Subject: Cap remover modules for hospital laboratory tracks

We buy laboratory equipment for public hospitals by framework tender. We need an enclosed robotic module that takes the push-on caps off blood tubes on our track, because staff now pull them by hand. We expect to order 120 a year. Price and downtime count equally, so aim for the middle of the market. Hospital technicians must clean it and change worn parts with hand tools.

Tubes are 13 to 16 mm across and 75 to 100 mm long, mixed, at 600 an hour. A cap weighs 2 g and takes up to 40 N to pull straight off. Its 2 mm thick collar lies on the rim and stands out 2.5 mm all round; its top is 9 mm above the rim. A waste bag must hold 2,000 caps.

Each module must fit a space 450 mm wide and 1,150 mm deep, pass a 2,100 mm door and weigh at most 250 kg. Opened covers may reach 250 mm out over the track and 2,600 mm high. Rooms are at 15 to 30 °C, and samples get spilt. The track supplies 230 V, with 55 W allowed per module. IEC 61010-1 applies, and opening any cover must stop the motion.

The track deck is 895 mm above the floor and meets yours 313 mm in from the module's rear face. Tagged, self-driving carriers follow a slot 4 mm wide and 6 mm deep and hold the tube 15 mm above the deck. Seen from the track, they enter 98 mm right of centre and return 122 mm left. Capped tubes also pass through sideways behind that line, at least 60 mm from the rear face. The docking lugs are 340 mm across; each takes two M6 screws, 915 and 985 mm up, and a 6 mm pin at 950 mm, all 37 mm in front of the line.

# The design

**Time and force for one cap**

1. **Two stations.** 600 tubes an hour is 6 s a tube. One cycle takes about 4 s: grip 0.5 s, lift 0.6 s, cross 60 mm 0.2 s, down and up at the waste 1.0 s, let go 0.2 s, return and lower 0.8 s, unclamp 0.3 s, plus ramps. One station would leave 2 s to swap carriers. Two stations have 12 s for each pair. They stand 110 mm apart, one on the straight lane and one on a branch.

2. **The lift carries 46 N:** 40 N for the cap and 6 N for the 0.6 kg slide.

**Holding cap and tube**

3. **Hooks under the collar.** Rubber pads round the cap would need 40 N of squeeze each at a friction of 0.5, and could slip on a wet cap. Two hooked fingers carry the collar directly. Each takes 20 N on an 11 mm lever. The strip is 1.52 mm thick and 12 mm wide, less a 2.4 mm screw hole, and sees 220 / 3.7 = 59 MPa, under half the yield of stainless 304. Two springs close each finger with about 13 N, and a motor-driven cam opens it, so a power cut doesn't drop the cap. The hooks open to 24.6 mm, against a 21 mm collar on the widest tube.

4. **Sprung tube clamp.** Two nitrile jaws with 90° notches centre any tube from 13 to 16 mm. Each spring gives 57 N on a 13 mm tube. The four contact faces carry 4 x 57 / √2 = 161 N, which holds 129 N at a friction of 0.8. The cam needs 2 x 57 N x 8.5 mm x cos 17° = 0.93 N m to open the jaws; the gear motor gives 1.5 N m. The rail, cam and rollers are stainless because spills reach them. A guard covers the motor, and drips leave through notches in the base.

**Moving the cap to the waste**

5. **Lead screw for the lift.** A 6 mm belt is good for 26 N here, so it can't carry 46 N directly. An 8 mm lead screw asks 46 x 8 / 2π / 0.6 = 0.10 N m, from a 0.42 N m stepper. The 1:1 belt between them then carries about 15 N. Load and screw lie 43 mm apart, which puts 2.0 N m on the carriage: about 100 N over 20 mm, against a 2.84 kN rating. The 85 mm stroke serves both tube lengths.

6. **The head moves, the shaft stands still.** A chute swung under the cap would need its own drive beside open samples. Instead, each head shifts 60 mm to a fixed stainless shaft, and neither cap crosses the other tube. A head with its lift slide weighs an estimated 3.4 kg, and at 5 m/s² needs 17 N of its belt's 26 N. Both heads share two 12 mm rails. Their covers are 102 mm wide, so they travel in step, with rubber buffers between them.

7. **Acetal deck.** The carriers drive themselves, so the deck has no belt or gate: it routes them with slots, tag readers, light sensors and a switch tongue on a rotary solenoid. Cable windows have 10 mm rims against spills, and the sensor leads 5 mm.

**A cabinet that locates the robot**

8. **Two plate walls.** At 120 a year, a welded frame machined afterwards costs a large set-up. Two laser-cut 3.04 mm steel walls, 340 mm apart, carry the deck, bridge and front on dowels. The deck and front each use one reamed hole and one slot per wall, because two holes 280 or 440 mm apart would not match. The bridge keeps two reamed holes, 52 mm apart: 0.2 mm of slot play would move the hooks 0.2 / 52 x 157 = 0.6 mm.

9. **Weight near the floor.** The base is welded from box section and 12.7 mm plate, which lowers the centre of gravity when the module is moved.

**Opening it beside a track**

10. **Parallel-lift rear hood.** A top-hinged rear pane 665 mm high would swing far beyond the 250 mm allowed. Levers and links lift it 394 mm upright, and it comes out only 190 mm.

11. **Hinged front hood.** It opens 36°, to about 2.3 m. Its two 190 N gas springs give 98 N m when open, against an estimated 75 N m from a 12 kg hood.

12. **Bin in a drawer.** The bag holds 30 l. Taken as cylinders 21 mm across and 17 mm high, 2,000 of the largest caps fill 20 l at 60% packing. The 500 mm slides bring the rear handle 5 mm clear of the front face, so the bin lifts straight out.

**Power, signals and stopping**

13. **Boards near their motors.** One drive board rides under each head cover, so the moving conduit carries only 24 V and the bus. Two more sit below the deck with the control board. One board type serves all four places.

14. **Drives lose their supply.** Coded switches on both hoods, the drawer and the track flap, and a latching emergency stop on the front, act through a two-channel safety relay and a contactor. The logic stays alive. The lane solenoid hangs on the contactor too, since with the logic's supply it could still throw the switch tongue under an open cover. Without power, its spring returns the tongue once, with at most 0.02 N m / 36 mm = 0.6 N at the tip.

15. **Bought parts:** motors, rails, lead screws, belts, bearings, gas springs, slides, locks, sensors, touchscreen, power supply and terminals.

**How the pieces are made**

- Cabinet: mostly steel, laser-cut, folded and powder-coated. Folds have an inner radius equal to the thickness, and screws go into clinch nuts, weld nuts or tapped holes. The front hood's ribs, bars and covers are aluminium, to lighten it.
- Cases, bin, fingers and head covers: stainless sheet.
- Panes: 6 mm acrylic, with the roof pieces draped hot. Screw holes have 1 mm extra for thermal growth.
- Robot and clamp bodies: aluminium, milled and anodised. The cams are milled from stainless 303. The gripper sliders are acetal and run dry on ground shafts.
- Pins, spacers and the hood levers' cross rod: stainless bar, turned or drilled.
- Jaws: the one moulded piece, cured over a tapped insert.

**Order of assembly**

1. Weld the base, fit the feet, left wall and bulkhead.
2. Fit the controller, then the drawer and bin.
3. Build the deck with its clamps on a bench; dowel it to the left wall.
4. Build the bridge with both heads on a bench; dowel it to the same wall.
5. Fit the front, then close the right wall on to all the dowels.
6. Fit the hood levers, roof beam and side walls.
7. Install the power box and the two station controllers.
8. Hang the front hood, rear hood and track flap. Pin the gas springs at full length, with the hoods open. Then lay the cables.

For service, the shafts lift out after two thumbscrews each, with the heads moved aside. Each jaw and finger is held by two screws.

**Check against the brief**

The model below doesn't yet have the fixed guard for the track recess or the second contactor. Its release waits for both, for the cost and downtime, and for the buyer's answers about power, tube diameters, carriers and docking lugs.

- 600 tubes an hour: to be tested; motion takes 4 s of 12 s.
- 40 N pull: met by the lift, 46 N of 80 N. Tube grip is to be tested wet, since it fails below a friction of 0.25.
- Tube range: met by size, but a 16 mm tube passes the open jaws with only 1.2 mm on each side, less its lean and the carrier's play, which are to be worked out from the buyer's carrier. Nothing here measures the diameter, so the hooks rub on wide tubes unless the track reports it. Question to the buyer: does it?
- 2,000 caps: met by volume; caps heap under the shafts at one end, so this is to be tested.
- Width, depth, height: met, 404 x 1,051 x 1,880 mm of 450 x 1,150 x 2,100 mm, over screw heads and emergency stop, without the leads to the track. The mains cord bulges about 10 mm farther out on the left.
- Mass: met, 212 kg of 250 kg.
- Open covers: met, 190 mm out of 250 mm and 2.3 m high of 2.6 m.
- Track fit: met where the decks meet, 895 mm up and 313 mm in; a capped 100 mm tube clears the side walls by 6 mm and, 60 mm from the rear face, the flap by 60 - 10.5 - 37 = 12.5 mm. The side walls fold round the plate walls, so with the plates ending on the line they would stand 3 mm behind it. They end 315 - 313 = 2 mm in front of it, and the plates 5 mm. The lugs have 340 - 340 = 0 mm of play between the plates, even before paint, so the plates' spacing must be set from the lugs' tolerance. Docking is to be tested, also for room under the track's deck, where the power box and mains cord reach in about 80 mm.
- 55 W: missed at the worst instant. All motors, the lane solenoid and the logic together draw 9.0 A x 24 V = 216 W, plus the power supply's loss. The working average is to be measured. Question to the buyer: is 55 W meant as an average? As a peak it can't be kept, since logic and one stepper alone take 2.5 A x 24 V = 60 W; the module would then need its own mains feed.
- Temperature and spills: to be tested.
- Hand-tool service: met for jaws, fingers and waste shafts; changing a belt is to be tested. Cleaning is open: alcohol can craze the acrylic panes, so the manual must name a cleaner without it, or the panes must change.
- IEC 61010-1: missed, since the track recess stays open. A fixed guard must close it except where the carriers pass. Its outline has to be worked out round the loaded carriers and the docking lugs, and it must leave a way to the docking screws and the rear lock. Question to the buyer: how wide and long are the carriers, and how thick and deep are the lugs? Whether a hand still reaches the heads there is to be tested, as is the rest of the standard.
- Stopping when any cover opens: met for the module's own drives unless the one contactor welds shut, since its mirror contact only blocks the next reset; a second one in series must be added. It is open for the carriers. They drive themselves, so they could still roll on the deck under an open hood. Question to the buyer: by what signal can an open cover stop them? Both hoods, the drawer and the track flap have a coded switch each on the safety relay, and the lane solenoid loses its supply with the motors. The flap's actuator stands 195.6 - 5 - 185.0 = 5.6 mm from its switch, which reads to 8 mm. The emergency stop latches, because the drives could be reset as soon as a plain button is let go.
- Cost and downtime: not costed, and no part lives or repair times are worked out. Both must be known before release.

Other trade-offs: a stuck head stops its neighbour, so a way to run on with one head must be worked out. Undocked, the module tips at 212 x 9.81 x 152 / 1,880 = 168 N at its top. The manual must have a second fitter hold it until the docking screws are in. IEC 61010-1 asks for 250 N in use, so whether the docked track holds it against that is to be tested; if not, it needs floor anchors. Some bridges will need their dowels fitted by hand, until a jig sets the holes in walls and bridge. On the control board, a few plugs are alike and could be swapped; they must be keyed.

design.py (build123d, millimetres) builds the pieces and their assembly, and ends with product, the parts list, where each made piece names the folder of its shop programs. Its other words: bodies: what moves as one, the first standing still; joins: how the copies of a body hold; joints: a tree, each at 0 in the pose drawn; stops: copies that meet at the end of a range; loops: pins that close a linkage; couples: gears, screws, belts and cables; followers: pushed along until they touch; springs: their two ends; cables: drawn only; order: each copy with the way it comes from, and how far; show: about six seconds of the product at work; yearly: how many are made in a year; spec: the ratings, loads, sizes and flows of such a product; drives: what moves each axis; tools: tool points with their payload. Part 1 of 5:

FILE: design.py
"""Twin-head cap remover for a laboratory track.

x runs across the module, y from the rear pane to the front, z up from the floor. Cabinet pieces are drawn in these
coordinates; the pieces of a head or a tube clamp are drawn about the tube's axis.
"""
import math
from collections import defaultdict

from build123d import *


# ---------------------------------------------------------------- stock and standard holes
T_BIN, T_THIN, T_CASE, T_SKIN, T_MID, T_SILL, T_FRAME, T_LINK = 0.91, 1.21, 1.52, 1.9, 2.28, 2.66, 3.04, 4.76  # sheet gauges
QUARTER, FIVE_16, THREE_8, HALF_INCH = 6.35, 7.94, 9.53, 12.7  # plate
PITCH = {2: 0.4, 3: 0.5, 4: 0.7, 5: 0.8, 6: 1, 10: 1.5}  # ISO coarse threads
CLEAR = {2: 2.4, 3: 3.4, 4: 4.5, 5: 5.5, 6: 6.6}  # ISO 273 clearance holes
SUNK_HEAD = 2.24  # ISO 10642 head, in diameters
COUNTERBORE = {3: 6.5, 4: 8}  # for socket heads
CLINCH = {3: 4.2, 4: 5.4, 6: 8.7}  # holes for self-clinching nuts and standoffs, in thin sheet
WASHER = {3: 0.5, 4: 0.8, 5: 1}  # ISO 7089
LEAD_IN, PRESS = 0.5, 0.03  # chamfer of a seat; a pin's hole is reamed so much under
DOWEL_D = 4  # ISO 2338
DOWEL_SLOT = (DOWEL_D + 2, DOWEL_D + 0.2)  # of two dowels far apart, one locates in a reamed hole and the other clocks in a slot that points at it


def grid(us, vs):
    return [(u, v) for u in us for v in vs]


def both(size, middle=0):
    return (middle - size, middle + size)


def row(first, step, count):
    return [first + step * k for k in range(count)]


def polar(radius, degrees, centre=(0, 0)):
    return (centre[0] + radius * math.cos(math.radians(degrees)), centre[1] + radius * math.sin(math.radians(degrees)))


def shifted(points, by):
    return [(u + by[0], v + by[1]) for u, v in points]


# ---------------------------------------------------------------- cabinet
HALF_WIDTH, DEPTH = 200, 1030
INNER, SKIN = 170, 197.5  # faces of the frame walls and of the white side walls
WALL = INNER + T_FRAME
REAR_Y, POST_Y, FRONT_Y = 37, 315, 993  # upper rear edge, set-back pedestal (2 clear of the track's deck), front edge of the side walls
HEM_Z, BAND_Z, HOOD_Z = 25, (1000, 1110), 1130  # lower edge of the walls, white band, lower edge of the hoods
RECESS_Z = 1025  # the side walls' edge over the track: a capped 100 mm tube passes 6 under it
ARCH, ARCH_R = (DEPTH / 2, 278.5), 1600  # centre (y, z) and radius of the roof's acrylic
PANE = 6
WALL_R = ARCH_R - PANE - 2
STRIP_RADII = (ARCH_R - PANE - 45, ARCH_R - PANE - 0.3)  # the strips under the roof's edges
SKIN_R, SKIN_LIP_TOP = STRIP_RADII[0] - 2.5, 1738
LIP, LIP_SCREW = 18, 10  # return lips of the side walls and front sheets
SKIN_SCREWS = grid([POST_Y + LIP_SCREW], (200, 480, 1005)) + grid([REAR_Y + LIP_SCREW], (1050, 1500, 1715)) + grid([FRONT_Y - LIP_SCREW], (1200, 1700))
FRONT_SCREWS = grid([FRONT_Y - LIP_SCREW], (260, 620, 1050))  # through front frame and frame wall
WALL_WINDOW = ((505, 945), (170, 825))  # lightens the frame wall beside the bin
FRAME_SCREWS, FRAME_DOWELS = grid([FRONT_Y - 30], (300, 1060)), grid([FRONT_Y - 30], (440, 880))  # front frame to frame wall
# The module docks to its track, which steadies it and keeps the lanes in line: two M6 and a 6 mm pin in each frame wall
DOCK_NUTS, DOCK_PIN, DOCK_PIN_D = grid([POST_Y + 35], (915, 985)), (POST_Y + 35, 950), 6.1

SKID_W, SKID_H, SKID_Z = 88.9, 101.6, 30
SKID_Y = (POST_Y + T_FRAME, FRONT_Y - T_FRAME)
SKID_X, SKID_MID = INNER - SKID_W / 2, sum(SKID_Y) / 2
SKID_SCREWS = grid(row(SKID_MID - 300, 150, 5), [80])
FOOT_X, FOOT_YS, FOOT_NUT = 152, both(270, SKID_MID), 8.4  # levelling feet
FOOT_STEM = (SKID_Z - FOOT_NUT - 1, SKID_Z - FOOT_NUT + 39)
BASE_Z = (SKID_Z + SKID_H, SKID_Z + SKID_H + HALF_INCH)
FLOOR = BASE_Z[1]

BULKHEAD_Y, BULKHEAD_Z, BULKHEAD_LIP = 460, (FLOOR + 2, 835), 25  # parts the electronics from the bin
BULKHEAD_SCREWS = grid([BULKHEAD_Y + 15], (200, 500, 800))

# Front
DOOR_X, DOOR_Z = 98, (HEM_Z, 735)
PANEL_Z, OPENING_X = (752, BAND_Z[0] - 3), 100
POST_SCREWS = grid([OPENING_X + 12], row(200, 311, 3))
PANEL_SCREWS = grid(both(DOOR_X - 12), (790, 960))
DOOR_SCREWS = grid(both(DOOR_X - 12), (260, 660))
BAND_SCREWS = grid(both(120), (BAND_Z[0] + LIP_SCREW, BAND_Z[1] - LIP_SCREW))
BUTTONS, BUTTON_D = grid([-150], (1033, 1077)), 22
ESTOP_D, ESTOP_H, ESTOP_LABEL = 40, 20, (50, 0.3)  # the lower button is the emergency stop, on a yellow disc
LOCK_D, LOCK_FLAT, LOCK_GRIP, LOCK_CAM, LOCK_CAM_W, LOCK_CAM_T = 16, 14, 16, 36, 14, 2
FRONT_LOCK = (0, 1086)

# Rear band and sill
FLAP_PIVOT, FLAP_OPEN, EAR_R = (25, 1101), 80, 6.5
FLAP_SWITCH = (20, 1062)  # outside the left frame wall; its actuator sits on the flap's end, 5.6 away
SILL_X, SILL_Z, SILL_END = 188, (1090, 1122), 76
SILL_SCREWS = grid(both(181), [1115])  # clear of the side walls' bends
REAR_LOCK, LOCK_PIN = (0, 56), (0, 28)  # keyed from below; its hook closes round a pin on the hood, which pulls in line with the axis
HOOK_CAM_W, HOOK_CAM_ANGLES = 7, (-14, 25)

# ---------------------------------------------------------------- rear hood: a parallel lift
PANE_TOP, STRIP_T, STRIP_W, STRIP_TOP = 1795, 8, 28, 1780
FRAME_X, FRAME_Y, FRAME_Z = HALF_WIDTH - STRIP_T, PANE + 2, (1141, 1786)
WINDOW_X, WINDOW_Z = 178, (1165, 1757)
BRACKET_X, BRACKET_Z, BRACKET_END = 160, (1185, 1434), 45
STRIP_SCREWS = grid([PANE + 17], (1162, 1465, 1765))
PANEL_X, CROSS_PANEL_Z, CROSS_PANEL_Y = 168, 1668, 30
CROSS_PANEL_SCREWS = grid((-138, -31, 138), [1773])
ARM = (-70, -250)  # from a lever's pivot to its pin on the hood
ROD_AT, LINK_AT = (100, 1676), (100, 1455)
LEVER_PIN, LINK_PIN = shifted((ROD_AT, LINK_AT), ARM)
LINK_KNEE, LINK_W = (-62, -125), 20
ROD_D, ROD_SPIGOT, ROD_TIGHT, ROD_TAPPED, ROD_NECK, ROD_END = 15.875, 12, 0.04, 14, 11.8, INNER - 3.5
PIVOT_D = 6  # ISO 7379 shoulder screws, M5
LINK_POST = 15
LINK_X = INNER - LINK_POST - T_LINK  # inner face of levers and links
ANCHOR_POST, EYE_T = 20, 6
STRUT_X = INNER - ANCHOR_POST - 3 - EYE_T  # inner face of the gas springs' eyes
TAIL_PIN, REAR_ANCHOR, REAR_STRUT = polar(50, 1, ROD_AT), (340, 1700), (265, 100)  # length and stroke
BUFFER_D, REAR_OPEN, FRONT_OPEN = 15, 108, 36  # the gas springs are then at full length
STRUT_SWING = {"Rear": (0, 11), "Front": (0, 18)}
REAR_BUFFER, FRONT_BUFFER = (BRACKET_END + BUFFER_D / 2, 1380), (965, 1368)
REAR_SWITCH, FRONT_SWITCH, SWITCH_PITCH, SWITCH_SEAT = (BRACKET_END + 9, 1270), (963, 1520), 22, 7  # hood switches
REAR_ACTUATOR, FRONT_ACTUATOR, ACTUATOR_SEAT = (BRACKET_END - 6.5, REAR_SWITCH[1]), (980, FRONT_SWITCH[1]), 2

# ---------------------------------------------------------------- roof and front hood
HINGE_Y, HINGE_X, HINGE_W, HINGE_LEAF, HINGE_HIGH, HINGE_SCREW = 190, 122, 60, 26, 5, 18
HINGE_HOLES = [x + side for x in both(HINGE_X) for side in both(20)]
COVER_X, COVER_R = 148, ARCH_R + T_CASE
PANE_RADII, COVER_RADII = (ARCH_R - PANE, ARCH_R), (ARCH_R, COVER_R)
ROOF_PANE_Y, ROOF_COVER_Y, TOP_PANE_Y = (PANE + 2, HINGE_Y - 2), (PANE + 24, HINGE_Y - 2), (HINGE_Y + 2, DEPTH)
BEAM_Y, BEAM_Z, BEAM_R = 150, 1755, ARCH_R - PANE - 0.08
BEAM_SCREWS = grid([BEAM_Y + 18], (1768, 1796))
GUARD_X, GUARD_Z = (118, 135), (1448, 1577, 1677)
GUARD_SCREWS = grid(both(110), [1615])
RIB_X, RIB_DEEP, RIB_Y = 156, 45, FRONT_BUFFER[0] + BUFFER_D / 2
BAR_W, BAR_T, BAR_SCREW = 25.4, HALF_INCH, 7
BAR_ZS, BAR_CLIP_X = (1152, 1730), -HINGE_X
RIB_PIN, FRONT_ANCHOR, FRONT_STRUT = (450, 1844), (650, 1730), (365, 150)
STRUT_PIN_D, STRUT_COLLAR, STRUT_PIN_L = 7.95, RIB_X - STRUT_X - EYE_T, RIB_X - STRUT_X + 1  # for an 8 mm eye
ROOF_POST, HOOD_POST = 18, 30  # carry the strips along the roof and down the front
SCREEN_X, SCREEN_Z, SCREEN_Y = 144, (1353, 1575), (1002, DEPTH + T_CASE)
SCREEN_SCREWS = grid(both(50), both(50, sum(SCREEN_Z) / 2))  # VESA 100
BACK_Z, SCREEN_PLUG = (1337, 1402, 1700), (-100, SCREEN_Z[1] - 25)
BACK_SCREWS = grid([SCREEN_Y[0] - 14], (1440, 1660))


def slope(y):
    """Degrees from the crown to the place on the roof above y."""
    return math.degrees(math.asin((y - ARCH[0]) / ARCH_R))


def on_arch(degrees, radius):
    """A place on the roof: z points outward, y along the roof to the front."""
    return Pos(0, *ARCH) * Rot(-degrees, 0, 0) * Pos(0, 0, radius)


def side_view(place, y=0, z=0):
    return tuple((place * Pos(0, y, z)).position)[1:]


LEAF_ANGLES = both(math.degrees(math.atan(HINGE_SCREW / (COVER_R + HINGE_HIGH))), slope(HINGE_Y))
HINGE_AT = side_view(on_arch(LEAF_ANGLES[0], COVER_R), HINGE_SCREW, HINGE_HIGH)
BAR_ANGLES = (LEAF_ANGLES[1], slope(600), slope(985))
BAR_PLACES = [on_arch(angle, ARCH_R - PANE - 0.05) for angle in BAR_ANGLES] + [Pos(0, DEPTH - PANE, z) * Rot(-90, 0, 0) for z in BAR_ZS]
RIB_SCREWS = [side_view(place, y, -BAR_T / 2) for place in BAR_PLACES for y in both(BAR_SCREW)]
PANE_HOLES = (HINGE_HOLES[0], HINGE_HOLES[-1])
PANE_PLAY = 1  # acrylic grows more than its frame, so its holes are wider
ROOF_STRIP_SCREWS, ARCH_STRIP_SCREWS = ([side_view(on_arch(slope(y), sum(STRIP_RADII) / 2)) for y in ys] for ys in ((45, 105, 170), (430, 730)))
FRONT_STRIP_SCREWS = ARCH_STRIP_SCREWS + [(DEPTH - y, z) for y, z in STRIP_SCREWS]
POST_NOTCH = 16  # the hood's posts lift out of these notches in the frame walls

# ---------------------------------------------------------------- drawer and bin
SLIDE_L, SLIDE_H, SLIDE_T, SLIDE_Z, SLIDE_MID = 500, 45, 12.7, 187, 738
SLIDE_HOLES = (-218, 0, 218)
PAN_X, PAN_Y, PAN_Z = 80, 482, (165, 215)
GUSSET_X, GUSSET = 70, (36, 120)
SUPPORT_X = PAN_X + SLIDE_T
SUPPORT_SCREWS = grid([SUPPORT_X + 20], both(200, SLIDE_MID))
BIN_X, BIN_MID, BIN_Y, BIN_TOP, BIN_LAP = 92, 745, 180, 700, 18  # with the drawer out, both handles stand clear of the front
BIN_PINS = grid([0], both(150, BIN_MID))
HANDLE_PITCH, HANDLE_Z = 96, 640
DRAWER_SWITCH = (0, 196)
DRAWER_SWITCH_SCREWS = grid(both(SWITCH_PITCH / 2, DRAWER_SWITCH[0]), DRAWER_SWITCH[1:])

# ---------------------------------------------------------------- deck and tube clamps
# The track's carriers are cars with a motor of their own, steered by two pins in a slot, so the deck has no belt or gate. A reader
# names each one before the switch and where it waits for a station; a light sensor stops it between the jaws.
DECK_TOP, DECK_X, DECK_Y = 895, 163, (313, 945)
DECK_PLATE = (DECK_TOP - THREE_8 - T_FRAME, DECK_TOP - THREE_8)
DECK_PLATE_SCREWS, DECK_DOWELS = grid((360, 640, 910), [866]), grid((500, 780), [866])
DECK_SCREWS = [(-60, 360), (140, 360), (43, 480), (-67, 700), (43, 700), (140, 650), (-12, 870)]
LANES, STATION_Y, RETURN_LANE = (-12, 98), 590, -122
STATIONS = grid(LANES, [STATION_Y])
SLOT_W, SLOT_DEEP, FORK_ANGLE, FORK_R, TURN_Y = 4, 6, 20, 60, 800
LANE_MOUTH = (8, 12)  # width and length of the flare where a lane meets the track
TONGUE_HUB, TONGUE_TIP, TONGUE_L, TONGUE_BORE, TONGUE_PLAY = 4, 0.6, 36, 2.92, 0.3
TONGUE_AT = (LANES[1] - SLOT_W / 2 - TONGUE_HUB, 414)  # its hub touches both slots, so each keeps its full width
TONGUE_ANGLE, TONGUE_SWING = 5, 10  # at rest one flank is the straight lane's wall; thrown, the other is the branch's
SEAL_D, SEAL_H = 8, 3
SOLENOID_SCREWS = grid([0], both(10))
CABLE_WINDOWS = [(-149, 435), (-149, 740), (149, 740)]
CABLE_WINDOW, LEAD_HOLE, SPILL_RIM = (80, 18), 10, 10  # their grommets stand so high, to keep spills out
READER_AT, READER_SCREWS, READER_WINDOW = (0, -45), grid(both(16), [0]), (20, 34)
READERS = shifted(STATIONS, READER_AT) + [(LANES[1], 345)]
SHAFT_AT, SHAFT_D, SHAFT_WALL, SHAFT_Z = (-60, 0), 31.75, 0.8, (715, 975)
SHAFT_SCREWS, SHAFT_FLANGE_T = grid([0], both(29)), T_SKIN
SENSOR_D, SENSOR_L = 5, 25  # M5 x 0.5 barrels
POST_ANGLE, POST_OUT = 240, 48  # the cap sensor's post, seen from the tube
POST_FOOT = grid(row(POST_OUT + 19, 10, 2), [0])
SENSOR_LEAD = polar(POST_OUT + 46, POST_ANGLE)

# Tubes are 13 to 16 across and 75 to 100 long. Only the system's own push-on caps come here, whose collar lies on the rim;
# they are pulled straight off. Screw caps and skirted caps go to another module.
TUBE_D, TUBE_L, TUBE_Z = 13, 75, DECK_TOP + 15
RIM = TUBE_Z + TUBE_L  # the tube's upper edge, on which the cap's collar lies
HOOK_DROP = 2  # the hooks close so far under the collar
HOOK_Z, CAP_SENSOR_Z = RIM - HOOK_DROP, RIM + 45  # the sensor sees the cap go by, above the tallest tube
POST_SENSOR_ZS = (TUBE_Z + 2.5, CAP_SENSOR_Z)  # the lower one sees the carrier's neck
PILLAR_X, PILLAR_W, PILLAR_H = (46, 54), 28, 44.45
CLAMP_Z = DECK_PLATE[0] - PILLAR_H
CLAMP_RAIL_Y, CLAMP_RAIL_L, CLAMP_CARRIAGE_X = 32, 90, 20.2
PILLAR_SCREWS = grid(both(sum(PILLAR_X) / 2), both(10, CLAMP_RAIL_Y))
CLAMP_MOTOR_AT, CLAMP_BOLTS = (0, -22), [polar(14, angle) for angle in row(45, 90, 4)]
CLAMP_CAM_R, CLAMP_THROW, CLAMP_OPEN = 7, 8.5, 2.5  # roller radius, throw, and how far each jaw stands open on the tube
CLAMP_CAM_Z, ROLLER_Z, ROLLER_W = (CLAMP_Z + 1, CLAMP_Z + 20), CLAMP_Z + 21, 5  # 605 bearings, 5 x 14 x 5
CLAMP_SENSORS = [(15, 13), (-12.5, 13)]  # the sliders' inner edges pass them 5.5 mm out (open) and 3 mm out (shut)
DRAIN_X, DRAIN_Y = 19.5, 10  # what runs down the arms drips past the base
GUARD_Y = -46
ARM_X, ARM_Y, ARM_TOP, ARM_OPENING = (17.5, 17.5 + FIVE_16), 7, 960, (13.5, 33)
FORK_Z = (916, 924)
JAW_Z, JAW_SCREWS = (930, 946, 958), grid([0], (937, 951))
CLAMP_SPRING_D, CLAMP_SPRING_X = 11.5, (15, 48.5)

# ---------------------------------------------------------------- robot
RAIL_H, RAIL_PITCH, CARRIAGE = 8, 25, (34.7, 27, 13)  # miniature profile rail 12, tapped M4
CARRIAGE_HOLES = grid(both(7.5), both(10))
RAIL_DATUM, DATUM_H = 6 + DOWEL_D / 2, 2.5  # a rail is pushed against two dowels, which stand lower than its carriages
MOTOR_SIDE, MOTOR_L, MOTOR_PILOT, MOTOR_SHAFT = 42.3, 58, 22, 24  # NEMA 17, with its encoder
MOTOR_HOLES = grid(both(15.5), both(15.5))
PULLEY_L, PULLEY_BELT, PULLEY_R, BELT_W = 16, 11.5, 20 * 2 / (2 * math.pi), 6  # GT2, 20 teeth
STOP_D, STOP_H = 8, 6.5

# Head, hidden by its cover
HEAD_X, HEAD_Y, HEAD_Z = (-57, 37), (60, 60 + THREE_8), (1050, 1196)
TOP_Z, TOP_END = (HEAD_Z[1], HEAD_Z[1] + QUARTER), -188
TOP_SCREWS, TOP_DOWELS = grid((-48, -22, 24), [sum(HEAD_Y) / 2]), grid((-41, 12), [sum(HEAD_Y) / 2])
HEAD_STOP = (sum(HEAD_Y) / 2, HEAD_Z[0] + 5)  # buffers between the heads; they meet 5 mm before the covers would
CARRIAGE_X = -25
LIFT_RAIL_L, LIFT_RAIL_Z, LIFT_CARRIAGE_Z, LIFT = 125, 1130.5, 1088, 85
LIFT_RAIL_DOWELS = grid([-RAIL_DATUM], (1093, 1168))
SLIDE_Y = (HEAD_Y[0] - CARRIAGE[2] - FIVE_16, HEAD_Y[0] - CARRIAGE[2])
SLIDE_TOP, LUG_Z = 1104, (1080, 1080 + HALF_INCH)
SCREW_AT, SCREW_LEAD, SCREW_SHOULDER = (-34, 27), 8, HEAD_Z[1] - 8
NUT_SCREWS = grid(both(8), [0])
HOUSING_SCREWS = grid(both(12), [0])
LIFT_BELT_C = 80
LIFT_MOTOR_AT = (SCREW_AT[0], SCREW_AT[1] - LIFT_BELT_C)
LIFT_PULLEY_Z = TOP_Z[1] + 1
LIFT_STOP_LOW, LIFT_STOP_TOP, LIFT_HOME = (10.5, LIFT_CARRIAGE_Z - CARRIAGE[0] / 2 - STOP_D / 2 - 0.5), (8, 43), (-8, 43)
DRIVE_BOARD, DRIVE_HOLES, BOARD_T = (66, 110), grid(both(28), (-40, 50)), 1.6
DRIVE_SOCKETS = {"supply and bus": (-3, 49), "stepper 1": (-28, 20), "stepper 2": (28, 20), "encoder": (-28, 3), "clamp motor": (28, 2),
                 "sensor 1": (-28, -13), "sensor 2": (-28, -27), "sensor 3": (28, -13), "sensor 4": (28, -27)}
HEAD_BOARD_AT, HEAD_BOARD_POST = (-4, -134), 50
CONDUIT_AT, CONDUIT_D, GROMMET_D = (2, -165), 10, 14
LID_POST, LID_SCREWS = 25, [(-52, 54), (4, 54), (-50, -181)]
LID_X, LID_Y, LID_Z, LID_LAP = (-61, 41), (-195, HEAD_Y[1]), (1060, TOP_Z[1] + LID_POST + T_THIN), 14
RELEASE_WINDOW = (36, 1122)  # width and top of the notch through which a finger reaches the release button

# Gripper, in heights above the hooks
BODY_X, BODY_Y, BODY_Z, BODY_ROOM, NECK_X = 37, 20.5, (30, 62), (33, 17.5, 58), 14
BODY_SCREWS, BODY_DOWELS = grid(both(7), (38, 54)), grid([0], (38, 54))
GUIDE_D, GUIDES, SPRING_SEAT = 4, grid(both(10.5), [36]), (7, 1.5)
GRIP_BOLTS, GRIP_PILOT = [polar(11, angle) for angle in row(45, 90, 4)], 16
GRIP_CAM_R, GRIP_THROW, GRIP_OPEN, GRIP_CAM_Z = 5.5, 7, 1.6, (41, 54)
GRIP_SET_Z, GRIP_SENSOR_Z = 51, 44.5
GRIP_X = (GRIP_CAM_R + GRIP_OPEN, GRIP_CAM_R + GRIP_OPEN + 10)
FINGER_Y, FINGER_SCREWS = 6, grid([0], (16, 25))
HOOK_X = TUBE_D / 2 + 0.4  # the motor stops the cam where the hooks stand so clear of the tube, and they don't drag on it
STRAP_SCREWS, STRAP_Y = grid(both(8), [25]), 38
CAP_TOP, CAP_FALL = 9, 500
PROBE_Z, PROBE_PRESSED, PROBE_LEAD_Z = (16, BODY_Z[0] - T_SKIN), 6, 22  # a carried cap presses the plunger 4 mm, and is pushed off when the hooks open

# Bridge
BRIDGE_Y = (STATION_Y + HEAD_Y[1] + CARRIAGE[2], STATION_Y + HEAD_Y[1] + CARRIAGE[2] + HALF_INCH)
BRIDGE_Z, RAIL_ZS, RAIL_L = (1081, 1195), (1100, 1176), 300
BRIDGE_SCREWS = grid([sum(BRIDGE_Y) / 2], (1092, 1184))
BRIDGE_DOWELS, RAIL_DOWELS = grid([sum(BRIDGE_Y) / 2], (1112, 1164)), grid(both(140), [RAIL_ZS[0] - RAIL_DATUM])
TRANSFER = (-75, 25)  # at +25 a head is parked clear of its waste shaft, which then lifts out
BELT_C, BELT_Y, IDLER_L, IDLER_SLOT = 150, BRIDGE_Y[0] - 6, 11.1, (8.2, 4.2)
TRANSFER_MOTORS = [(-140, 1149), (123, 1127)]
IDLERS = [(x + way * BELT_C, z) for (x, z), way in zip(TRANSFER_MOTORS, (1, -1))]
CLAMP_RUNS = [TRANSFER_MOTORS[0][1] + PULLEY_R, TRANSFER_MOTORS[1][1] - PULLEY_R]  # upper run of one belt, lower run of the other
BELT_CLAMP_HOLES = [[(x, CLAMP_RUNS[0] + 3) for x in both(7)], [(x, CLAMP_RUNS[1] - 3) for x in both(7)]]
TRANSFER_STOPS = grid((LANES[0] + CARRIAGE_X + TRANSFER[0] - 22, LANES[1] + CARRIAGE_X + TRANSFER[1] + 22), [RAIL_ZS[1] + 11])
TRANSFER_HOMES = grid((TRANSFER_STOPS[0][0] + 7, TRANSFER_STOPS[1][0] - 7), [RAIL_ZS[0] - 10.5])  # the heads home away from each other

# ---------------------------------------------------------------- electronics
BOX_X, BOX_Y, BOX_Z = (-160, 130), (252, 405.02), (FLOOR, 512)
BOX_SCREWS, BOX_FEET = grid((BOX_X[0] + 9, BOX_X[1] - 9), [331]), grid((-130, 100), [345])
BREAKERS, BREAKER_NOSE = grid((-72, 43), [238]), (36, 45)  # DIN 43880, two poles
WINDOW_T, BREAKER_POST, BREAKER_POSTS = 4, 80, grid((-110, 80), [BREAKERS[0][1]])
ROCKER_AT, ROCKER_CUT = (-141, 171), (11, 28)
ROCKER_GUARDS = grid(both(13, ROCKER_AT[0]), [ROCKER_AT[1] + 3])
BOX_VENTS = grid(row(-83, 31, 7), row(156, 7.5, 4))
BOX_TOP_VENTS = grid((-101, 71), (BOX_Y[0] + 13, BOX_Y[0] + 31))
GLAND_AT, GLAND_D = (278, 283), 16
SUPPLY_AT, SUPPLY, SUPPLY_STEP = (-15, 400), (199, 98, 38), (17, 14)  # the step carries its terminals
SUPPLY_SCREWS = grid(both(75), both(25))
FIELD_RAIL_AT, FIELD_RAIL_SCREWS = (292, 286), grid([0], both(74))
BOX_OUTLET, TAG_T = (350, 490), 0.8
EARTH_STUDS, COVER_EARTH, FRAME_EARTH = grid([330], row(320, 30, 4)), (-120, 380), (-110, 375)

RACK_Y, RACK_Z, RACK_X = 313, (526, 630), (-126, 122)
RACK_SCREWS = grid([RACK_Y + 28], both(40, sum(RACK_Z) / 2))
CHASSIS_X, CHASSIS_H, CHASSIS_ZS, CHASSIS_END = (-157, 143), 53, (578, 524), 440
CHASSIS_SCREWS = grid((-136, 136), [27])
RACK_NUTS = [(CHASSIS_SCREWS[1][0], z + CHASSIS_SCREWS[1][1]) for z in CHASSIS_ZS]
LAMP_PITCH, LAMP_COUNT, STATION_BOARD_AT, BOARD_POST = 8.4, 7, (-80, RACK_Y + 60), 22
ENTRY_AT, ENTRY = (-6, 27), (84, 30)
TERMINALS_AT, TERMINALS = (80, 27), (70, 20)
CASE_X, CASE_Z = 165, (644, 748)
CASE_VENTS = grid(both(103), row(671, 13, 5))
CASE_WINDOW, CASE_WINDOW_AT = (292, 70), (4, RACK_Y + 47)
CASE_SCREWS, CASE_LID_SCREWS = grid(both(130), (668, 722)), grid(both(CASE_X - 11), [RACK_Y + 110])
SERVICE_X, SERVICE_H, SERVICE_DEEP, SERVICE_PORT = (-138, -95), 12.5, 25, -125  # network socket under the controller
CONTROL_BOARD, CONTROL_HOLES, CONTROL_AT = (130, 90), grid(both(60), both(40)), (0, RACK_Y + 70)
CONTROL_SOCKETS = {"supply and bus": (0, 39), "lane solenoid": (42, 39), "screen": (8, -39), "reader 1": (25, -39), "reader 2": (42, -39),
                   "reader 3": (-36, -39), "carrier 1": (-8, -39), "carrier 2": (-21, -39), "button 1": (59, 2), "button 2": (59, 19), "safety relay": (59, -14)}
JACK_AT, JACK_PEG_D, JACK_PEG_PITCH = (-55.5, -12), 3.25, 11.43  # RJ45 jack
BAY_RAIL_Z, BAY_RAIL_SCREWS = 790, (-153, 112)
BAY_MODULES = [("Network switch", -125), ("Terminal row 60", -47), ("Terminal row 60", 74), ("Safety relay", 145)]
BAY_TERMINALS = (30, 3.5, 65, 42)  # double-deck terminals: count, pitch, height and depth
FIELD_ROWS = [("Terminal row 16", 305), ("Terminal row 6", 237)]
BOX_LABEL, PANE_LABELS = (-12, 332), [("Blue label", (79, 1165)), ("Orange label", (125, 1140)), ("Yellow label", (172, 1140))]
FRONT_LABELS = [("Blue label", (-76, 1165)), ("Orange label", (-116, 1140)), ("Yellow label", (-168, 1140))]
BRACKET_AT, BRACKET_W, SOCKET_Z, SOCKET_CUT = 26, 75, (841, 859), (51, 16)
TRACK_SCREWS, BRACKET_EARTH = grid(both(24, BRACKET_AT), [DECK_Y[0] + 32]), (BRACKET_AT, DECK_Y[0] + 32)
BRACKET_LOW, CORD_GRIP = 807, (45, 320)  # a gland in the bracket's lower flange grips the mains cord
WALL_CLIPS = [(420, 1195), (420, 980), (330, 1500), (250, 1150), (902, 1250)]
CLIP_ARCH = (12.5, 7.25)  # where a cable lies in its saddle

# ================================================================ features
# Each works inside a BuildPart. A feature runs along "X", "Y" or "Z" over a span; its places are given in the other two
# coordinates, in the order x, y, z.
CUT = Mode.SUBTRACT
WAYS = {"+X": (1, 0, 0), "-X": (-1, 0, 0), "+Y": (0, 1, 0), "-Y": (0, -1, 0), "+Z": (0, 0, 1), "-Z": (0, 0, -1)}
ORIGIN = [(0, 0)]


def plane(axis, at):
    return {"X": Plane.YZ.offset(at), "Y": Plane.XZ.offset(-at), "Z": Plane.XY.offset(at)}[axis]


def point(axis, at, place):
    return plane(axis, at).from_local_coords(place)


def pull(sketch, axis, span, mode):
    extrude(sketch.sketch, amount=abs(span[1] - span[0]), dir=WAYS["+" + axis], mode=mode)


def block(xs, ys, zs, mode=Mode.ADD):
    with Locations((sum(xs) / 2, sum(ys) / 2, sum(zs) / 2)):
        Box(*[abs(b - a) for a, b in (xs, ys, zs)], mode=mode)


def prism(axis, span, corners, mode=Mode.ADD):
    """An outline of corners (u, v) or (u, v, radius)."""
    with BuildSketch(plane(axis, min(span))) as sketch:
        with BuildLine():
            Polyline(*[corner[:2] for corner in corners], close=True)
        make_face()
        for u, v, radius in [corner for corner in corners if len(corner) == 3]:
            fillet(sketch.vertices().sort_by_distance((u, v, 0))[0], radius)
    pull(sketch, axis, span, mode)


def pads(axis, span, size, places=ORIGIN, radius=0, mode=Mode.ADD):
    """Rectangles, with round corners if a radius is given."""
    with BuildSketch(plane(axis, min(span))) as sketch:
        with Locations(*places):
            RectangleRounded(*size, radius) if radius else Rectangle(*size)
    pull(sketch, axis, span, mode)


def panel(axis, span, us, vs, radius=0, mode=Mode.ADD):
    pads(axis, span, (us[1] - us[0], vs[1] - vs[0]), [(sum(us) / 2, sum(vs) / 2)], radius, mode)


def rounds(axis, span, d, places=ORIGIN, mode=Mode.ADD):
    with BuildSketch(plane(axis, min(span))) as sketch:
        with Locations(*places):
            Circle(d / 2)
    pull(sketch, axis, span, mode)


def holes(axis, span, d, places=ORIGIN):
    rounds(axis, span, d, places, CUT)


def slots(axis, span, size, places=ORIGIN, angle=0, mode=CUT):
    with BuildSketch(plane(axis, min(span))) as sketch:
        with Locations(*places):
            SlotOverall(*size, rotation=angle)
    pull(sketch, axis, span, mode)


def hexagon(span, across_flats):
    with BuildSketch(plane("Z", min(span))) as sketch:
        RegularPolygon(across_flats / 2, 6, major_radius=False)
    pull(sketch, "Z", span, Mode.ADD)


def funnels(axis, span, mouth, d, places):
    """90 degree cones that narrow from the mouth, at span[0], to d."""
    inward = Vector(WAYS["+" + axis]) * math.copysign(1, span[1] - span[0])
    with Locations(*[Plane(point(axis, span[0], place), z_dir=inward).location for place in places]):
        Cone(mouth / 2, d / 2, (mouth - d) / 2, align=(Align.CENTER, Align.CENTER, Align.MIN), mode=CUT)


def seats(axis, span, d, places=ORIGIN):
    """Bores with a lead-in at span[0]."""
    holes(axis, span, d, places)
    funnels(axis, span, d + 2 * LEAD_IN, d, places)


def countersunk(axis, span, size, places):
    holes(axis, span, CLEAR[size], places)
    funnels(axis, span, SUNK_HEAD * size, CLEAR[size], places)


def counterbored(axis, span, grip, places, size=3):
    """Holes whose screws' heads sink in from span[0] and leave the grip."""
    holes(axis, span, CLEAR[size], places)
    holes(axis, (span[0], span[1] - math.copysign(grip, span[1] - span[0])), COUNTERBORE[size], places)


def fold(axis, span, t, line):
    """Sheet t thick, bent along the line at an inner radius of t. The line is the outside of the first bend."""
    corners = [Vector(*corner) for corner in line]
    ways = [(b - a).normalized() for a, b in zip(corners, corners[1:])]
    turns = [a.cross(b).Z for a, b in zip(ways, ways[1:])]
    normals = [Vector(-way.Y, way.X) * math.copysign(1, turns[0]) for way in ways]
    mitres = [normals[0], *[(a + b) / (1 + a.dot(b)) for a, b in zip(normals, normals[1:])], normals[-1]]
    outer = [(), *[(2 * t if turn * turns[0] > 0 else t,) for turn in turns], ()]
    near = [(c.X, c.Y, *r) for c, r in zip(corners, outer)]
    far = [(c.X + m.X * t, c.Y + m.Y * t, *[3 * t - radius for radius in r]) for c, m, r in zip(corners, mitres, outer)]
    prism(axis, span, near + far[::-1])


def inset(span, by):
    return (span[0] + by, span[1] - by)


def turned(profile):
    """A solid of revolution about z, from corners (radius, z)."""
    with BuildSketch(Plane.XZ) as sketch:
        with BuildLine():
            Polyline(*profile, close=True)
        make_face()
    revolve(sketch.sketch, Axis.Z)


def arched(half_width, radii, ys):
    """Sheet rolled to the roof's curve, between two places along the module."""
    ends = [90 - slope(y) for y in ys]
    with BuildSketch(plane("X", -half_width)) as sketch:
        with BuildLine():
            for radius in radii:
                ThreePointArc(*[polar(radius, angle, ARCH) for angle in (ends[0], sum(ends) / 2, ends[1])])
            for angle in ends:
                Line(*[polar(radius, angle, ARCH) for radius in radii])
        make_face()
    pull(sketch, "X", both(half_width), Mode.ADD)


def roof_holes(degrees, radius, xs, d):
    """Holes square to the roof."""
    with Locations(*[on_arch(degrees, radius) * Pos(x, 0, 0) for x in xs]):
        Cylinder(d / 2, 20, mode=CUT)


def lock_hole(axis, span, place):
    """Two flats keep a cam lock's barrel from turning."""
    with BuildSketch(plane(axis, min(span))) as sketch:
        with Locations(place):
            Circle(LOCK_D / 2 + 0.15)
            Rectangle(2 * LOCK_D, LOCK_FLAT + 0.3, mode=Mode.INTERSECT)
    pull(sketch, axis, span, CUT)


def rail_holes(length):
    count = int((length - 10) // RAIL_PITCH) + 1
    return row(-(count - 1) * RAIL_PITCH / 2, RAIL_PITCH, count)


def at_stations(points):
    return [place for station in STATIONS for place in shifted(points, station)]


def switch_screws(place):
    """Those of an upright safety switch or its actuator."""
    return grid(place[:1], both(SWITCH_PITCH / 2, place[1]))


def mirrored(points):
    return [(side * u, v) for u, v in points for side in (-1, 1)]


# ================================================================ base and walls
def make_skid():
    with BuildPart() as skid:
        middle = [(SKID_X, SKID_Z + SKID_H / 2)]
        pads("Y", SKID_Y, (SKID_W, SKID_H), middle, 2 * T_LINK)
        pads("Y", SKID_Y, (SKID_W - 2 * T_LINK, SKID_H - 2 * T_LINK), middle, T_LINK, CUT)
        holes("X", (INNER - T_LINK, INNER), 5, SKID_SCREWS)
        holes("Z", (SKID_Z, SKID_Z + T_LINK), 10, grid([FOOT_X], FOOT_YS))
    return skid.part


def make_skid_cap():
    with BuildPart() as cap:
        pads("Y", (0, T_FRAME), (SKID_W, SKID_H), radius=3)
        holes("Y", (0, T_FRAME), 4.5, grid(row(-25, 25, 3), [-8]))  # vents
    return cap.part


def make_base_plate():
    with BuildPart() as plate:
        panel("Z", BASE_Z, both(INNER - 22), inset(SKID_Y, 1), 5)
        panel("Z", BASE_Z, both(70), (POST_Y + 60, SKID_Y[1] - 40), 20, CUT)
        holes("Z", BASE_Z, 5, mirrored(SUPPORT_SCREWS) + BOX_FEET)
        holes("Z", BASE_Z, 4, [FRAME_EARTH])
    return plate.part


def make_frame_wall():
    """Drawn on the right; the left one is the same plate."""
    across, rear, post, front, step = (INNER, WALL), REAR_Y + 2, SKID_Y[0], SKID_Y[1], RECESS_Z + 3
    ear = both(EAR_R, FLAP_PIVOT[1])
    with BuildPart() as wall:
        prism("X", across, [(post, SKID_Z), (front, SKID_Z), (front, 1900), (rear, 1900), (rear, ear[1]), (FLAP_PIVOT[0], ear[1]),
                            (FLAP_PIVOT[0], ear[0]), (rear, ear[0]), (rear, step), (post, step, 5)])
        rounds("X", across, 2 * EAR_R, [FLAP_PIVOT])
        panel("X", across, (FLAP_SWITCH[0] - 8, rear + 5), (FLAP_SWITCH[1] - 20, FLAP_PIVOT[1]), 3)  # carries the flap's switch
        rounds("X", across, 2 * WALL_R, [ARCH], Mode.INTERSECT)
        panel("X", across, *WALL_WINDOW, 30, CUT)
        slots("X", across, (4 * POST_NOTCH, POST_NOTCH), shifted(ARCH_STRIP_SCREWS, (0, 1.5 * POST_NOTCH)), 90)
        holes("X", across, CLEAR[5], SKID_SCREWS + DECK_PLATE_SCREWS + BRIDGE_SCREWS + BEAM_SCREWS + [LINK_AT, REAR_ANCHOR, FRONT_ANCHOR])
        holes("X", across, CLEAR[4], SKIN_SCREWS + FRONT_SCREWS + FRAME_SCREWS + BULKHEAD_SCREWS + [REAR_BUFFER, FRONT_BUFFER])
        holes("X", across, DOWEL_D + PRESS, BRIDGE_DOWELS + DECK_DOWELS[:1] + FRAME_DOWELS[1:])
        slots("X", across, DOWEL_SLOT, DECK_DOWELS[1:])  # the deck is located near its stations
        slots("X", across, DOWEL_SLOT, FRAME_DOWELS[:1], 90)  # the front is located near its band
        holes("X", across, CLINCH[6], DOCK_NUTS)
        holes("X", across, DOCK_PIN_D, [DOCK_PIN])
        holes("X", across, PIVOT_D + 0.1, [ROD_AT])
        holes("X", across, 5, [FLAP_PIVOT])
        holes("X", across, 3, switch_screws(REAR_SWITCH) + switch_screws(FRONT_SWITCH) + switch_screws(FLAP_SWITCH) + RACK_SCREWS + WALL_CLIPS + ROOF_STRIP_SCREWS)
    return wall.part


def make_right_wall():
    bend, across, top = 2 * T_SKIN, (SKIN - T_SKIN, SKIN), SKIN_LIP_TOP
    rear, post, front, step = REAR_Y + bend, POST_Y + bend, FRONT_Y - bend, RECESS_Z
    with BuildPart() as wall:
        prism("X", across, [(post, HEM_Z), (front, HEM_Z), (front, 1900), (rear, 1900), (rear, step), (post + 2, step), (post + 2, step - 2), (post, step - 2)])
        rounds("X", across, 2 * SKIN_R, [ARCH], Mode.INTERSECT)
        for y, way, zs in ((POST_Y, 1, (HEM_Z, step - 2)), (REAR_Y, 1, (step, top)), (FRONT_Y, -1, (HEM_Z, top))):
            fold("Z", zs, T_SKIN, [(SKIN, y + way * LIP), (SKIN, y), (WALL, y), (WALL, y + way * LIP)])
        panel("X", (WALL, WALL + T_SKIN), (REAR_Y + LIP_SCREW, REAR_Y + 2 * LIP), (REAR_SWITCH[1] - 20, REAR_BUFFER[1] + 10), 3, CUT)  # clears the switch's screws and the buffer's nut
        holes("X", (WALL, WALL + T_SKIN), CLINCH[4], SKIN_SCREWS + FRONT_SCREWS)
        holes("Y", (REAR_Y, REAR_Y + T_SKIN), CLINCH[4], SILL_SCREWS[1:])
    return wall.part


def make_left_wall():
    with BuildPart() as wall:
        add(mirror(make_right_wall(), Plane.YZ, mode=Mode.PRIVATE))
    return wall.part


def make_bulkhead():
    through = (BULKHEAD_Y, BULKHEAD_Y + T_SKIN)
    with BuildPart() as sheet:
        fold("Z", BULKHEAD_Z, T_SKIN, [(-INNER, BULKHEAD_Y + BULKHEAD_LIP), (-INNER, BULKHEAD_Y), (INNER, BULKHEAD_Y), (INNER, BULKHEAD_Y + BULKHEAD_LIP)])
        holes("X", both(INNER), CLINCH[4], BULKHEAD_SCREWS)
        holes("Y", through, CLINCH[4], grid(BAY_RAIL_SCREWS, [BAY_RAIL_Z]))
        holes("Y", through, CLEAR[3], CASE_SCREWS)
        holes("Y", through, CLINCH[3], DRAWER_SWITCH_SCREWS)
    return sheet.part


def make_rear_sill():
    face = REAR_Y - T_SILL
    with BuildPart() as sill:
        fold("X", both(INNER - 2), T_SILL, [(face, SILL_Z[0]), (face, SILL_Z[1]), (SILL_END, SILL_Z[1])])
        panel("Y", (face, REAR_Y), both(SILL_X), (BAND_Z[1] - 1.5, SILL_Z[1] - 2 * T_SILL))
        for side in (-1, 1):  # ears on the side walls
            panel("Y", (face, REAR_Y), sorted((side * (INNER + 1), side * SILL_X)), (BAND_Z[1] - 1.5, SILL_Z[1]))
        holes("Y", (face, REAR_Y), CLEAR[4], SILL_SCREWS)
        lock_hole("Z", (SILL_Z[1] - T_SILL, SILL_Z[1]), REAR_LOCK)
    return sill.part


def make_track_flap():
    bend, (low, high), end = 2 * T_SKIN, BAND_Z, REAR_Y - 5
    with BuildPart() as flap:
        fold("X", inset(both(SKIN), bend), T_SKIN, [(FLAP_PIVOT[0] - 6, high), (0, high), (0, low), (REAR_Y, low)])
        fold("Z", inset(BAND_Z, bend), T_SKIN, [(-SKIN, end), (-SKIN, 0), (SKIN, 0), (SKIN, end)])
        for side in (-1, 1):  # the ends close up to the top and bottom flanges
            panel("X", sorted((side * SKIN, side * (SKIN - T_SKIN))), (bend + 2, end), BAND_Z)
        holes("X", both(SKIN), 5.2, [FLAP_PIVOT])
        holes("X", (-SKIN, T_SKIN - SKIN), CLINCH[3], switch_screws(FLAP_SWITCH))
    return flap.part


# ================================================================ front
def make_front_frame():
    through, back = (FRONT_Y - T_MID, FRONT_Y), FRONT_Y - 40
    with BuildPart() as frame:
        fold("Z", (FLOOR + 6, BAND_Z[1]), T_MID, [(-INNER, back), (-INNER, FRONT_Y), (INNER, FRONT_Y), (INNER, back)])
        panel("Y", through, both(OPENING_X), (0, PANEL_Z[0] - 4), 5, CUT)
        holes("X", both(INNER), CLEAR[4], FRONT_SCREWS)
        holes("X", both(INNER), CLINCH[4], FRAME_SCREWS)
        holes("X", both(INNER), DOWEL_D - PRESS, FRAME_DOWELS)
        holes("Y", through, CLEAR[4], mirrored(POST_SCREWS) + PANEL_SCREWS + BAND_SCREWS)
        holes("Y", through, GROMMET_D, BUTTONS)  # for the buttons' leads
    return frame.part


def make_front_post():
    inner = OPENING_X + 0.5
    with BuildPart() as post:
        fold("Z", (HEM_Z, PANEL_Z[1]), T_SKIN, [(SKIN, FRONT_Y + 1), (SKIN, DEPTH), (inner, DEPTH), (inner, FRONT_Y), (inner + LIP, FRONT_Y)])
        holes("Y", (FRONT_Y, FRONT_Y + T_SKIN), CLINCH[4], POST_SCREWS)
    return post.part


def centre_front(zs, screws):
    lip = DOOR_X - LIP
    fold("Z", zs, T_SKIN, [(-lip, FRONT_Y), (-DOOR_X, FRONT_Y), (-DOOR_X, DEPTH), (DOOR_X, DEPTH), (DOOR_X, FRONT_Y), (lip, FRONT_Y)])
    holes("Y", (FRONT_Y, FRONT_Y + T_SKIN), CLINCH[4], screws)


def make_front_panel():
    with BuildPart() as sheet:
        centre_front(PANEL_Z, PANEL_SCREWS)
    return sheet.part


def make_drawer_front():
    with BuildPart() as sheet:
        centre_front((DOOR_Z[0], DOOR_Z[1] - 2 * T_SKIN), DOOR_SCREWS)
        fold("X", inset(both(DOOR_X), 2 * T_SKIN), T_SKIN, [(DEPTH, DOOR_Z[1] - 20), (DEPTH, DOOR_Z[1]), (DEPTH - 14, DOOR_Z[1])])  # the grip
    return sheet.part


def make_front_band():
    bend, (low, high), face = 2 * T_SKIN, BAND_Z, (DEPTH - T_SKIN, DEPTH)
    with BuildPart() as band:
        fold("X", inset(both(SKIN), bend), T_SKIN, [(FRONT_Y, high - LIP), (FRONT_Y, high), (DEPTH, high), (DEPTH, low), (FRONT_Y, low), (FRONT_Y, low + LIP)])
        fold("Z", inset(BAND_Z, bend), T_SKIN, [(-SKIN, FRONT_Y + 1), (-SKIN, DEPTH), (SKIN, DEPTH), (SKIN, FRONT_Y + 1)])
        holes("Y", (FRONT_Y, FRONT_Y + T_SKIN), CLINCH[4], BAND_SCREWS)
        holes("Y", face, BUTTON_D + 0.2, BUTTONS)
        lock_hole("Y", face, FRONT_LOCK)
        slots("Z", (high - T_SKIN, high), (76, 5), [(FRONT_LOCK[0], DEPTH - LOCK_GRIP - LOCK_CAM_T + 0.1)])  # the lock's cam swings up through it, and leans on its front edge
    return band.part


# ================================================================ drawer and bin
def make_drawer_pan():
    top, bend = PAN_Z[1], 2 * T_MID
    with BuildPart() as pan:
        fold("Y", (PAN_Y + bend, FRONT_Y - bend), T_MID, [(-PAN_X, PAN_Z[0]), (-PAN_X, top), (PAN_X, top), (PAN_X, PAN_Z[0])])
        fold("X", inset(both(PAN_X), bend), T_MID, [(PAN_Y, top - 30), (PAN_Y, top), (FRONT_Y - T_MID, top), (FRONT_Y - T_MID, top + 20)])
        panel("Y", (FRONT_Y - T_MID, FRONT_Y), both(DOOR_X - 3), (top + 15, BIN_TOP - 10), 3)
        holes("X", both(PAN_X), CLEAR[4], grid([SLIDE_MID + y for y in SLIDE_HOLES], [SLIDE_Z]))
        holes("Y", (FRONT_Y - T_MID, FRONT_Y), CLEAR[4], DOOR_SCREWS)
        holes("Y", (PAN_Y, PAN_Y + T_MID), CLINCH[3], DRAWER_SWITCH_SCREWS)
        holes("Z", (top - T_MID, top), CLEAR[5], BIN_PINS)
    return pan.part


def make_drawer_gusset():
    """Takes the pull on the drawer's grip into the pan."""
    y, z, (deep, high) = FRONT_Y - T_MID, PAN_Z[1], GUSSET
    with BuildPart() as gusset:
        prism("X", (0, T_FRAME), [(y, z + 5), (y - 5, z), (y - deep, z), (y - deep, z + 6), (y - 6, z + high), (y, z + high)])
    return gusset.part

def make_slide_support():
    with BuildPart() as support:
        fold("Y", both(SLIDE_L / 2 - 5, SLIDE_MID), T_FRAME, [(SUPPORT_X, SLIDE_Z + SLIDE_H / 2), (SUPPORT_X, FLOOR), (SUPPORT_X + 32, FLOOR)])
        holes("X", (SUPPORT_X, SUPPORT_X + T_FRAME), CLEAR[4], grid([SLIDE_MID + y for y in SLIDE_HOLES], [SLIDE_Z]))
        holes("Z", (FLOOR, FLOOR + T_FRAME), CLEAR[5], SUPPORT_SCREWS)
    return support.part


def make_bin_wall():
    """One long side and one end; its lap lies inside the other wall."""
    lap = T_BIN - BIN_X
    with BuildPart() as wall:
        fold("Z", (PAN_Z[1], BIN_TOP), T_BIN, [(BIN_X, 2 - BIN_Y), (BIN_X, BIN_Y), (lap, BIN_Y), (lap, BIN_Y - BIN_LAP)])
        holes("Y", (BIN_Y - T_BIN, BIN_Y), CLEAR[4], grid(both(HANDLE_PITCH / 2), [HANDLE_Z]))
    return wall.part


def make_bin_floor():
    x, y, z, bend = BIN_X - T_BIN, BIN_Y - T_BIN, PAN_Z[1], 2 * T_BIN
    with BuildPart() as floor:
        fold("X", both(x - bend), T_BIN, [(-y, z + BIN_LAP), (-y, z), (y, z), (y, z + BIN_LAP)])
        pads("Z", (z, z + T_BIN), (4, 2), grid(both(x - bend), both(y - BIN_LAP - 2)), mode=CUT)  # bend reliefs
        fold("Y", both(y - BIN_LAP - 3), T_BIN, [(-x, z + BIN_LAP), (-x, z), (x, z), (x, z + BIN_LAP)])
        holes("Z", (z, z + T_BIN), 9.5, shifted(BIN_PINS, (0, -BIN_MID)))
    return floor.part


# ================================================================ rear hood
def make_rear_pane():
    with BuildPart() as pane:
        panel("Y", (0, PANE), both(HALF_WIDTH), (HOOD_Z, PANE_TOP), 2)
    return pane.part


def make_edge_strip():
    with BuildPart() as strip:
        panel("X", (0, STRIP_T), (PANE, PANE + STRIP_W), (HOOD_Z, STRIP_TOP))
        holes("X", (0, STRIP_T), CLEAR[3] + PANE_PLAY, STRIP_SCREWS)
    return strip.part


def under_roof(t, ys, low, radii, leg_y):
    """A flat band that follows the roof between two radii, and runs down the front from leg_y on."""
    panel("X", (0, t), ys, (low, 1900))
    rounds("X", (0, t), 2 * radii[1], [ARCH], Mode.INTERSECT)
    with BuildSketch(plane("X", 0)) as inside:
        with Locations(ARCH):
            Circle(radii[0])
        Rectangle(2 * leg_y, 4000, mode=Mode.INTERSECT)
    pull(inside, "X", (0, t), CUT)


def make_front_strip():
    leg = DEPTH - PANE - STRIP_W
    with BuildPart() as strip:
        under_roof(STRIP_T, (TOP_PANE_Y[0], DEPTH - PANE), HOOD_Z, STRIP_RADII, leg)
        fillet(strip.edges().filter_by(Axis.X).sort_by_distance((0, leg, SKIN_LIP_TOP))[0], 3)
        holes("X", (0, STRIP_T), CLEAR[3] + PANE_PLAY, FRONT_STRIP_SCREWS)
    return strip.part


def make_roof_strip():
    with BuildPart() as strip:
        under_roof(STRIP_T, (REAR_Y - 1, ROOF_PANE_Y[1]), HOOD_Z, STRIP_RADII, DEPTH)
        holes("X", (0, STRIP_T), CLEAR[3] + PANE_PLAY, ROOF_STRIP_SCREWS)
    return strip.part


def make_bottom_strip():
    with BuildPart() as strip:
        panel("Y", (PANE, PANE + STRIP_T), both(FRAME_X - 0.2), (HOOD_Z, FRAME_Z[0] - 1))
    return strip.part


def make_hood_frame():
    bend, through, (low, high) = 2 * T_FRAME, (FRAME_Y, FRAME_Y + T_FRAME), FRAME_Z
    edge, flange = PANE + STRIP_W - 2, (low, low + T_FRAME)
    with BuildPart() as frame:
        fold("Z", (low + bend, high), T_FRAME, [(-FRAME_X, edge), (-FRAME_X, FRAME_Y), (FRAME_X, FRAME_Y), (FRAME_X, edge)])
        fold("X", both(FRAME_X - bend), T_FRAME, [(FRAME_Y, WINDOW_Z[0]), (FRAME_Y, low), (FRAME_Y + 20, low)])
        panel("Z", flange, both(12, LOCK_PIN[0]), (FRAME_Y + bend + 2, LOCK_PIN[1] + 10), 3)  # carries the lock's pin
        holes("Z", flange, 5, [LOCK_PIN])
        panel("Y", through, both(WINDOW_X), (BRACKET_Z[1], WINDOW_Z[1]), mode=CUT)
        panel("Y", through, both(WINDOW_X), (WINDOW_Z[0], BRACKET_Z[0]), mode=CUT)
        panel("Y", through, both(BRACKET_X + bend), WINDOW_Z, mode=CUT)
        for side in (-1, 1):  # the brackets for levers and links, folded out of the window
            fold("Z", BRACKET_Z, T_FRAME, [(side * WINDOW_X, FRAME_Y), (side * BRACKET_X, FRAME_Y), (side * BRACKET_X, BRACKET_END)])
        holes("X", both(INNER), 5, [LEVER_PIN, LINK_PIN])
        holes("X", (-INNER, 0), 3, switch_screws(REAR_ACTUATOR))
        for side in (-1, 1):
            holes("X", (side * FRAME_X, side * (FRAME_X - T_FRAME)), 3, STRIP_SCREWS)
        holes("Y", through, 3, CROSS_PANEL_SCREWS)
    return frame.part


def make_cross_panel():
    y = FRAME_Y + T_FRAME
    with BuildPart() as sheet:
        fold("X", both(PANEL_X), T_CASE, [(y, FRAME_Z[1] - 4), (y, WINDOW_Z[1]), (CROSS_PANEL_Y, WINDOW_Z[1]), (CROSS_PANEL_Y, CROSS_PANEL_Z)])
        holes("Y", (y, y + T_CASE), CLEAR[3], CROSS_PANEL_SCREWS)
    return sheet.part


def flat_arm(*centres, width=LINK_W):
    """A flat bar with round ends through the centres, in the plane of the links."""
    with BuildSketch(plane("X", 0)) as sketch:
        for a, b in zip(centres, centres[1:]):
            SlotCenterPoint(((a[0] + b[0]) / 2, (a[1] + b[1]) / 2), b, width)
    pull(sketch, "X", (0, T_LINK), Mode.ADD)


def make_hood_lever():
    tail = (TAIL_PIN[0] - ROD_AT[0], TAIL_PIN[1] - ROD_AT[1])
    with BuildPart() as lever:
        flat_arm(ARM, (0, 0), tail)
        rounds("X", (0, T_LINK), 30)
        holes("X", (0, T_LINK), ROD_SPIGOT)
        holes("X", (0, T_LINK), PIVOT_D + 0.1, [ARM])
        holes("X", (0, T_LINK), 5, [tail])
    return lever.part


def make_hood_link():
    with BuildPart() as link:
        flat_arm(ARM, LINK_KNEE, (0, 0))
        holes("X", (0, T_LINK), PIVOT_D + 0.1, [ARM, (0, 0)])
    return link.part


def make_cross_rod():
    """A lever is pressed on at each shoulder; the necks beyond run out to the walls, so that the pivot screws are short."""
    end, seat, neck, spigot = ROD_END, LINK_X + T_LINK, ROD_NECK / 2, (ROD_SPIGOT + ROD_TIGHT) / 2
    half = [(0, end - ROD_TAPPED), (2.5, end - ROD_TAPPED), (2.5, end), (neck - LEAD_IN, end), (neck, end - LEAD_IN), (neck, seat + LEAD_IN),
            (spigot, seat), (spigot, LINK_X), (ROD_D / 2, LINK_X)]
    with BuildPart() as rod:
        turned(half + [(r, -z) for r, z in half[::-1]])
    return rod.part


# ================================================================ roof and front hood
def make_roof_beam():
    seat = on_arch(LEAF_ANGLES[0], BEAM_R)
    tip, through = side_view(seat, 12), (BEAM_Y, BEAM_Y + T_FRAME)
    corner = (BEAM_Y, tip[1] + (tip[0] - BEAM_Y) * math.tan(math.radians(LEAF_ANGLES[0])))
    with BuildPart() as beam:
        fold("X", both(INNER - 2 * T_FRAME - 4), T_FRAME, [(BEAM_Y, BEAM_Z), corner, tip])
        fold("Z", (BEAM_Z, BEAM_SCREWS[1][1] + 13), T_FRAME, [(-INNER, BEAM_Y + 30), (-INNER, BEAM_Y), (INNER, BEAM_Y), (INNER, BEAM_Y + 30)])
        panel("Y", through, both(GUARD_X[0]), (GUARD_SCREWS[0][1] - 15, BEAM_Z))
        holes("X", both(INNER), 5, BEAM_SCREWS)
        holes("Y", through, 4, GUARD_SCREWS)
        roof_holes(LEAF_ANGLES[0], ARCH_R - PANE, HINGE_HOLES, 4)
    return beam.part


def make_guard_plate():
    (narrow, wide), (low, step, high), through = GUARD_X, GUARD_Z, (BEAM_Y - T_CASE, BEAM_Y)
    with BuildPart() as guard:
        half = [(wide, low, 2), (wide, step, 2), (narrow, step, 2), (narrow, high, 2)]
        prism("Y", through, half + [(-x, z, r) for x, z, r in half[::-1]])
        holes("Y", through, CLEAR[4], GUARD_SCREWS)
    return guard.part


def make_roof_pane():
    with BuildPart() as pane:
        arched(HALF_WIDTH, PANE_RADII, ROOF_PANE_Y)
        roof_holes(LEAF_ANGLES[0], ARCH_R, HINGE_HOLES, CLEAR[4] + PANE_PLAY)
    return pane.part


def make_roof_cover():
    with BuildPart() as cover:
        arched(COVER_X, COVER_RADII, ROOF_COVER_Y)
        roof_holes(LEAF_ANGLES[0], ARCH_R, HINGE_HOLES, CLEAR[4])
    return cover.part


def top_sheet(half_width, radii, hole):
    arched(half_width, radii, TOP_PANE_Y)
    for angle, xs in zip(BAR_ANGLES, (HINGE_HOLES, PANE_HOLES, PANE_HOLES)):
        roof_holes(angle, ARCH_R, xs, hole)


def make_top_pane():
    with BuildPart() as pane:
        top_sheet(HALF_WIDTH, PANE_RADII, CLEAR[4] + PANE_PLAY)
    return pane.part
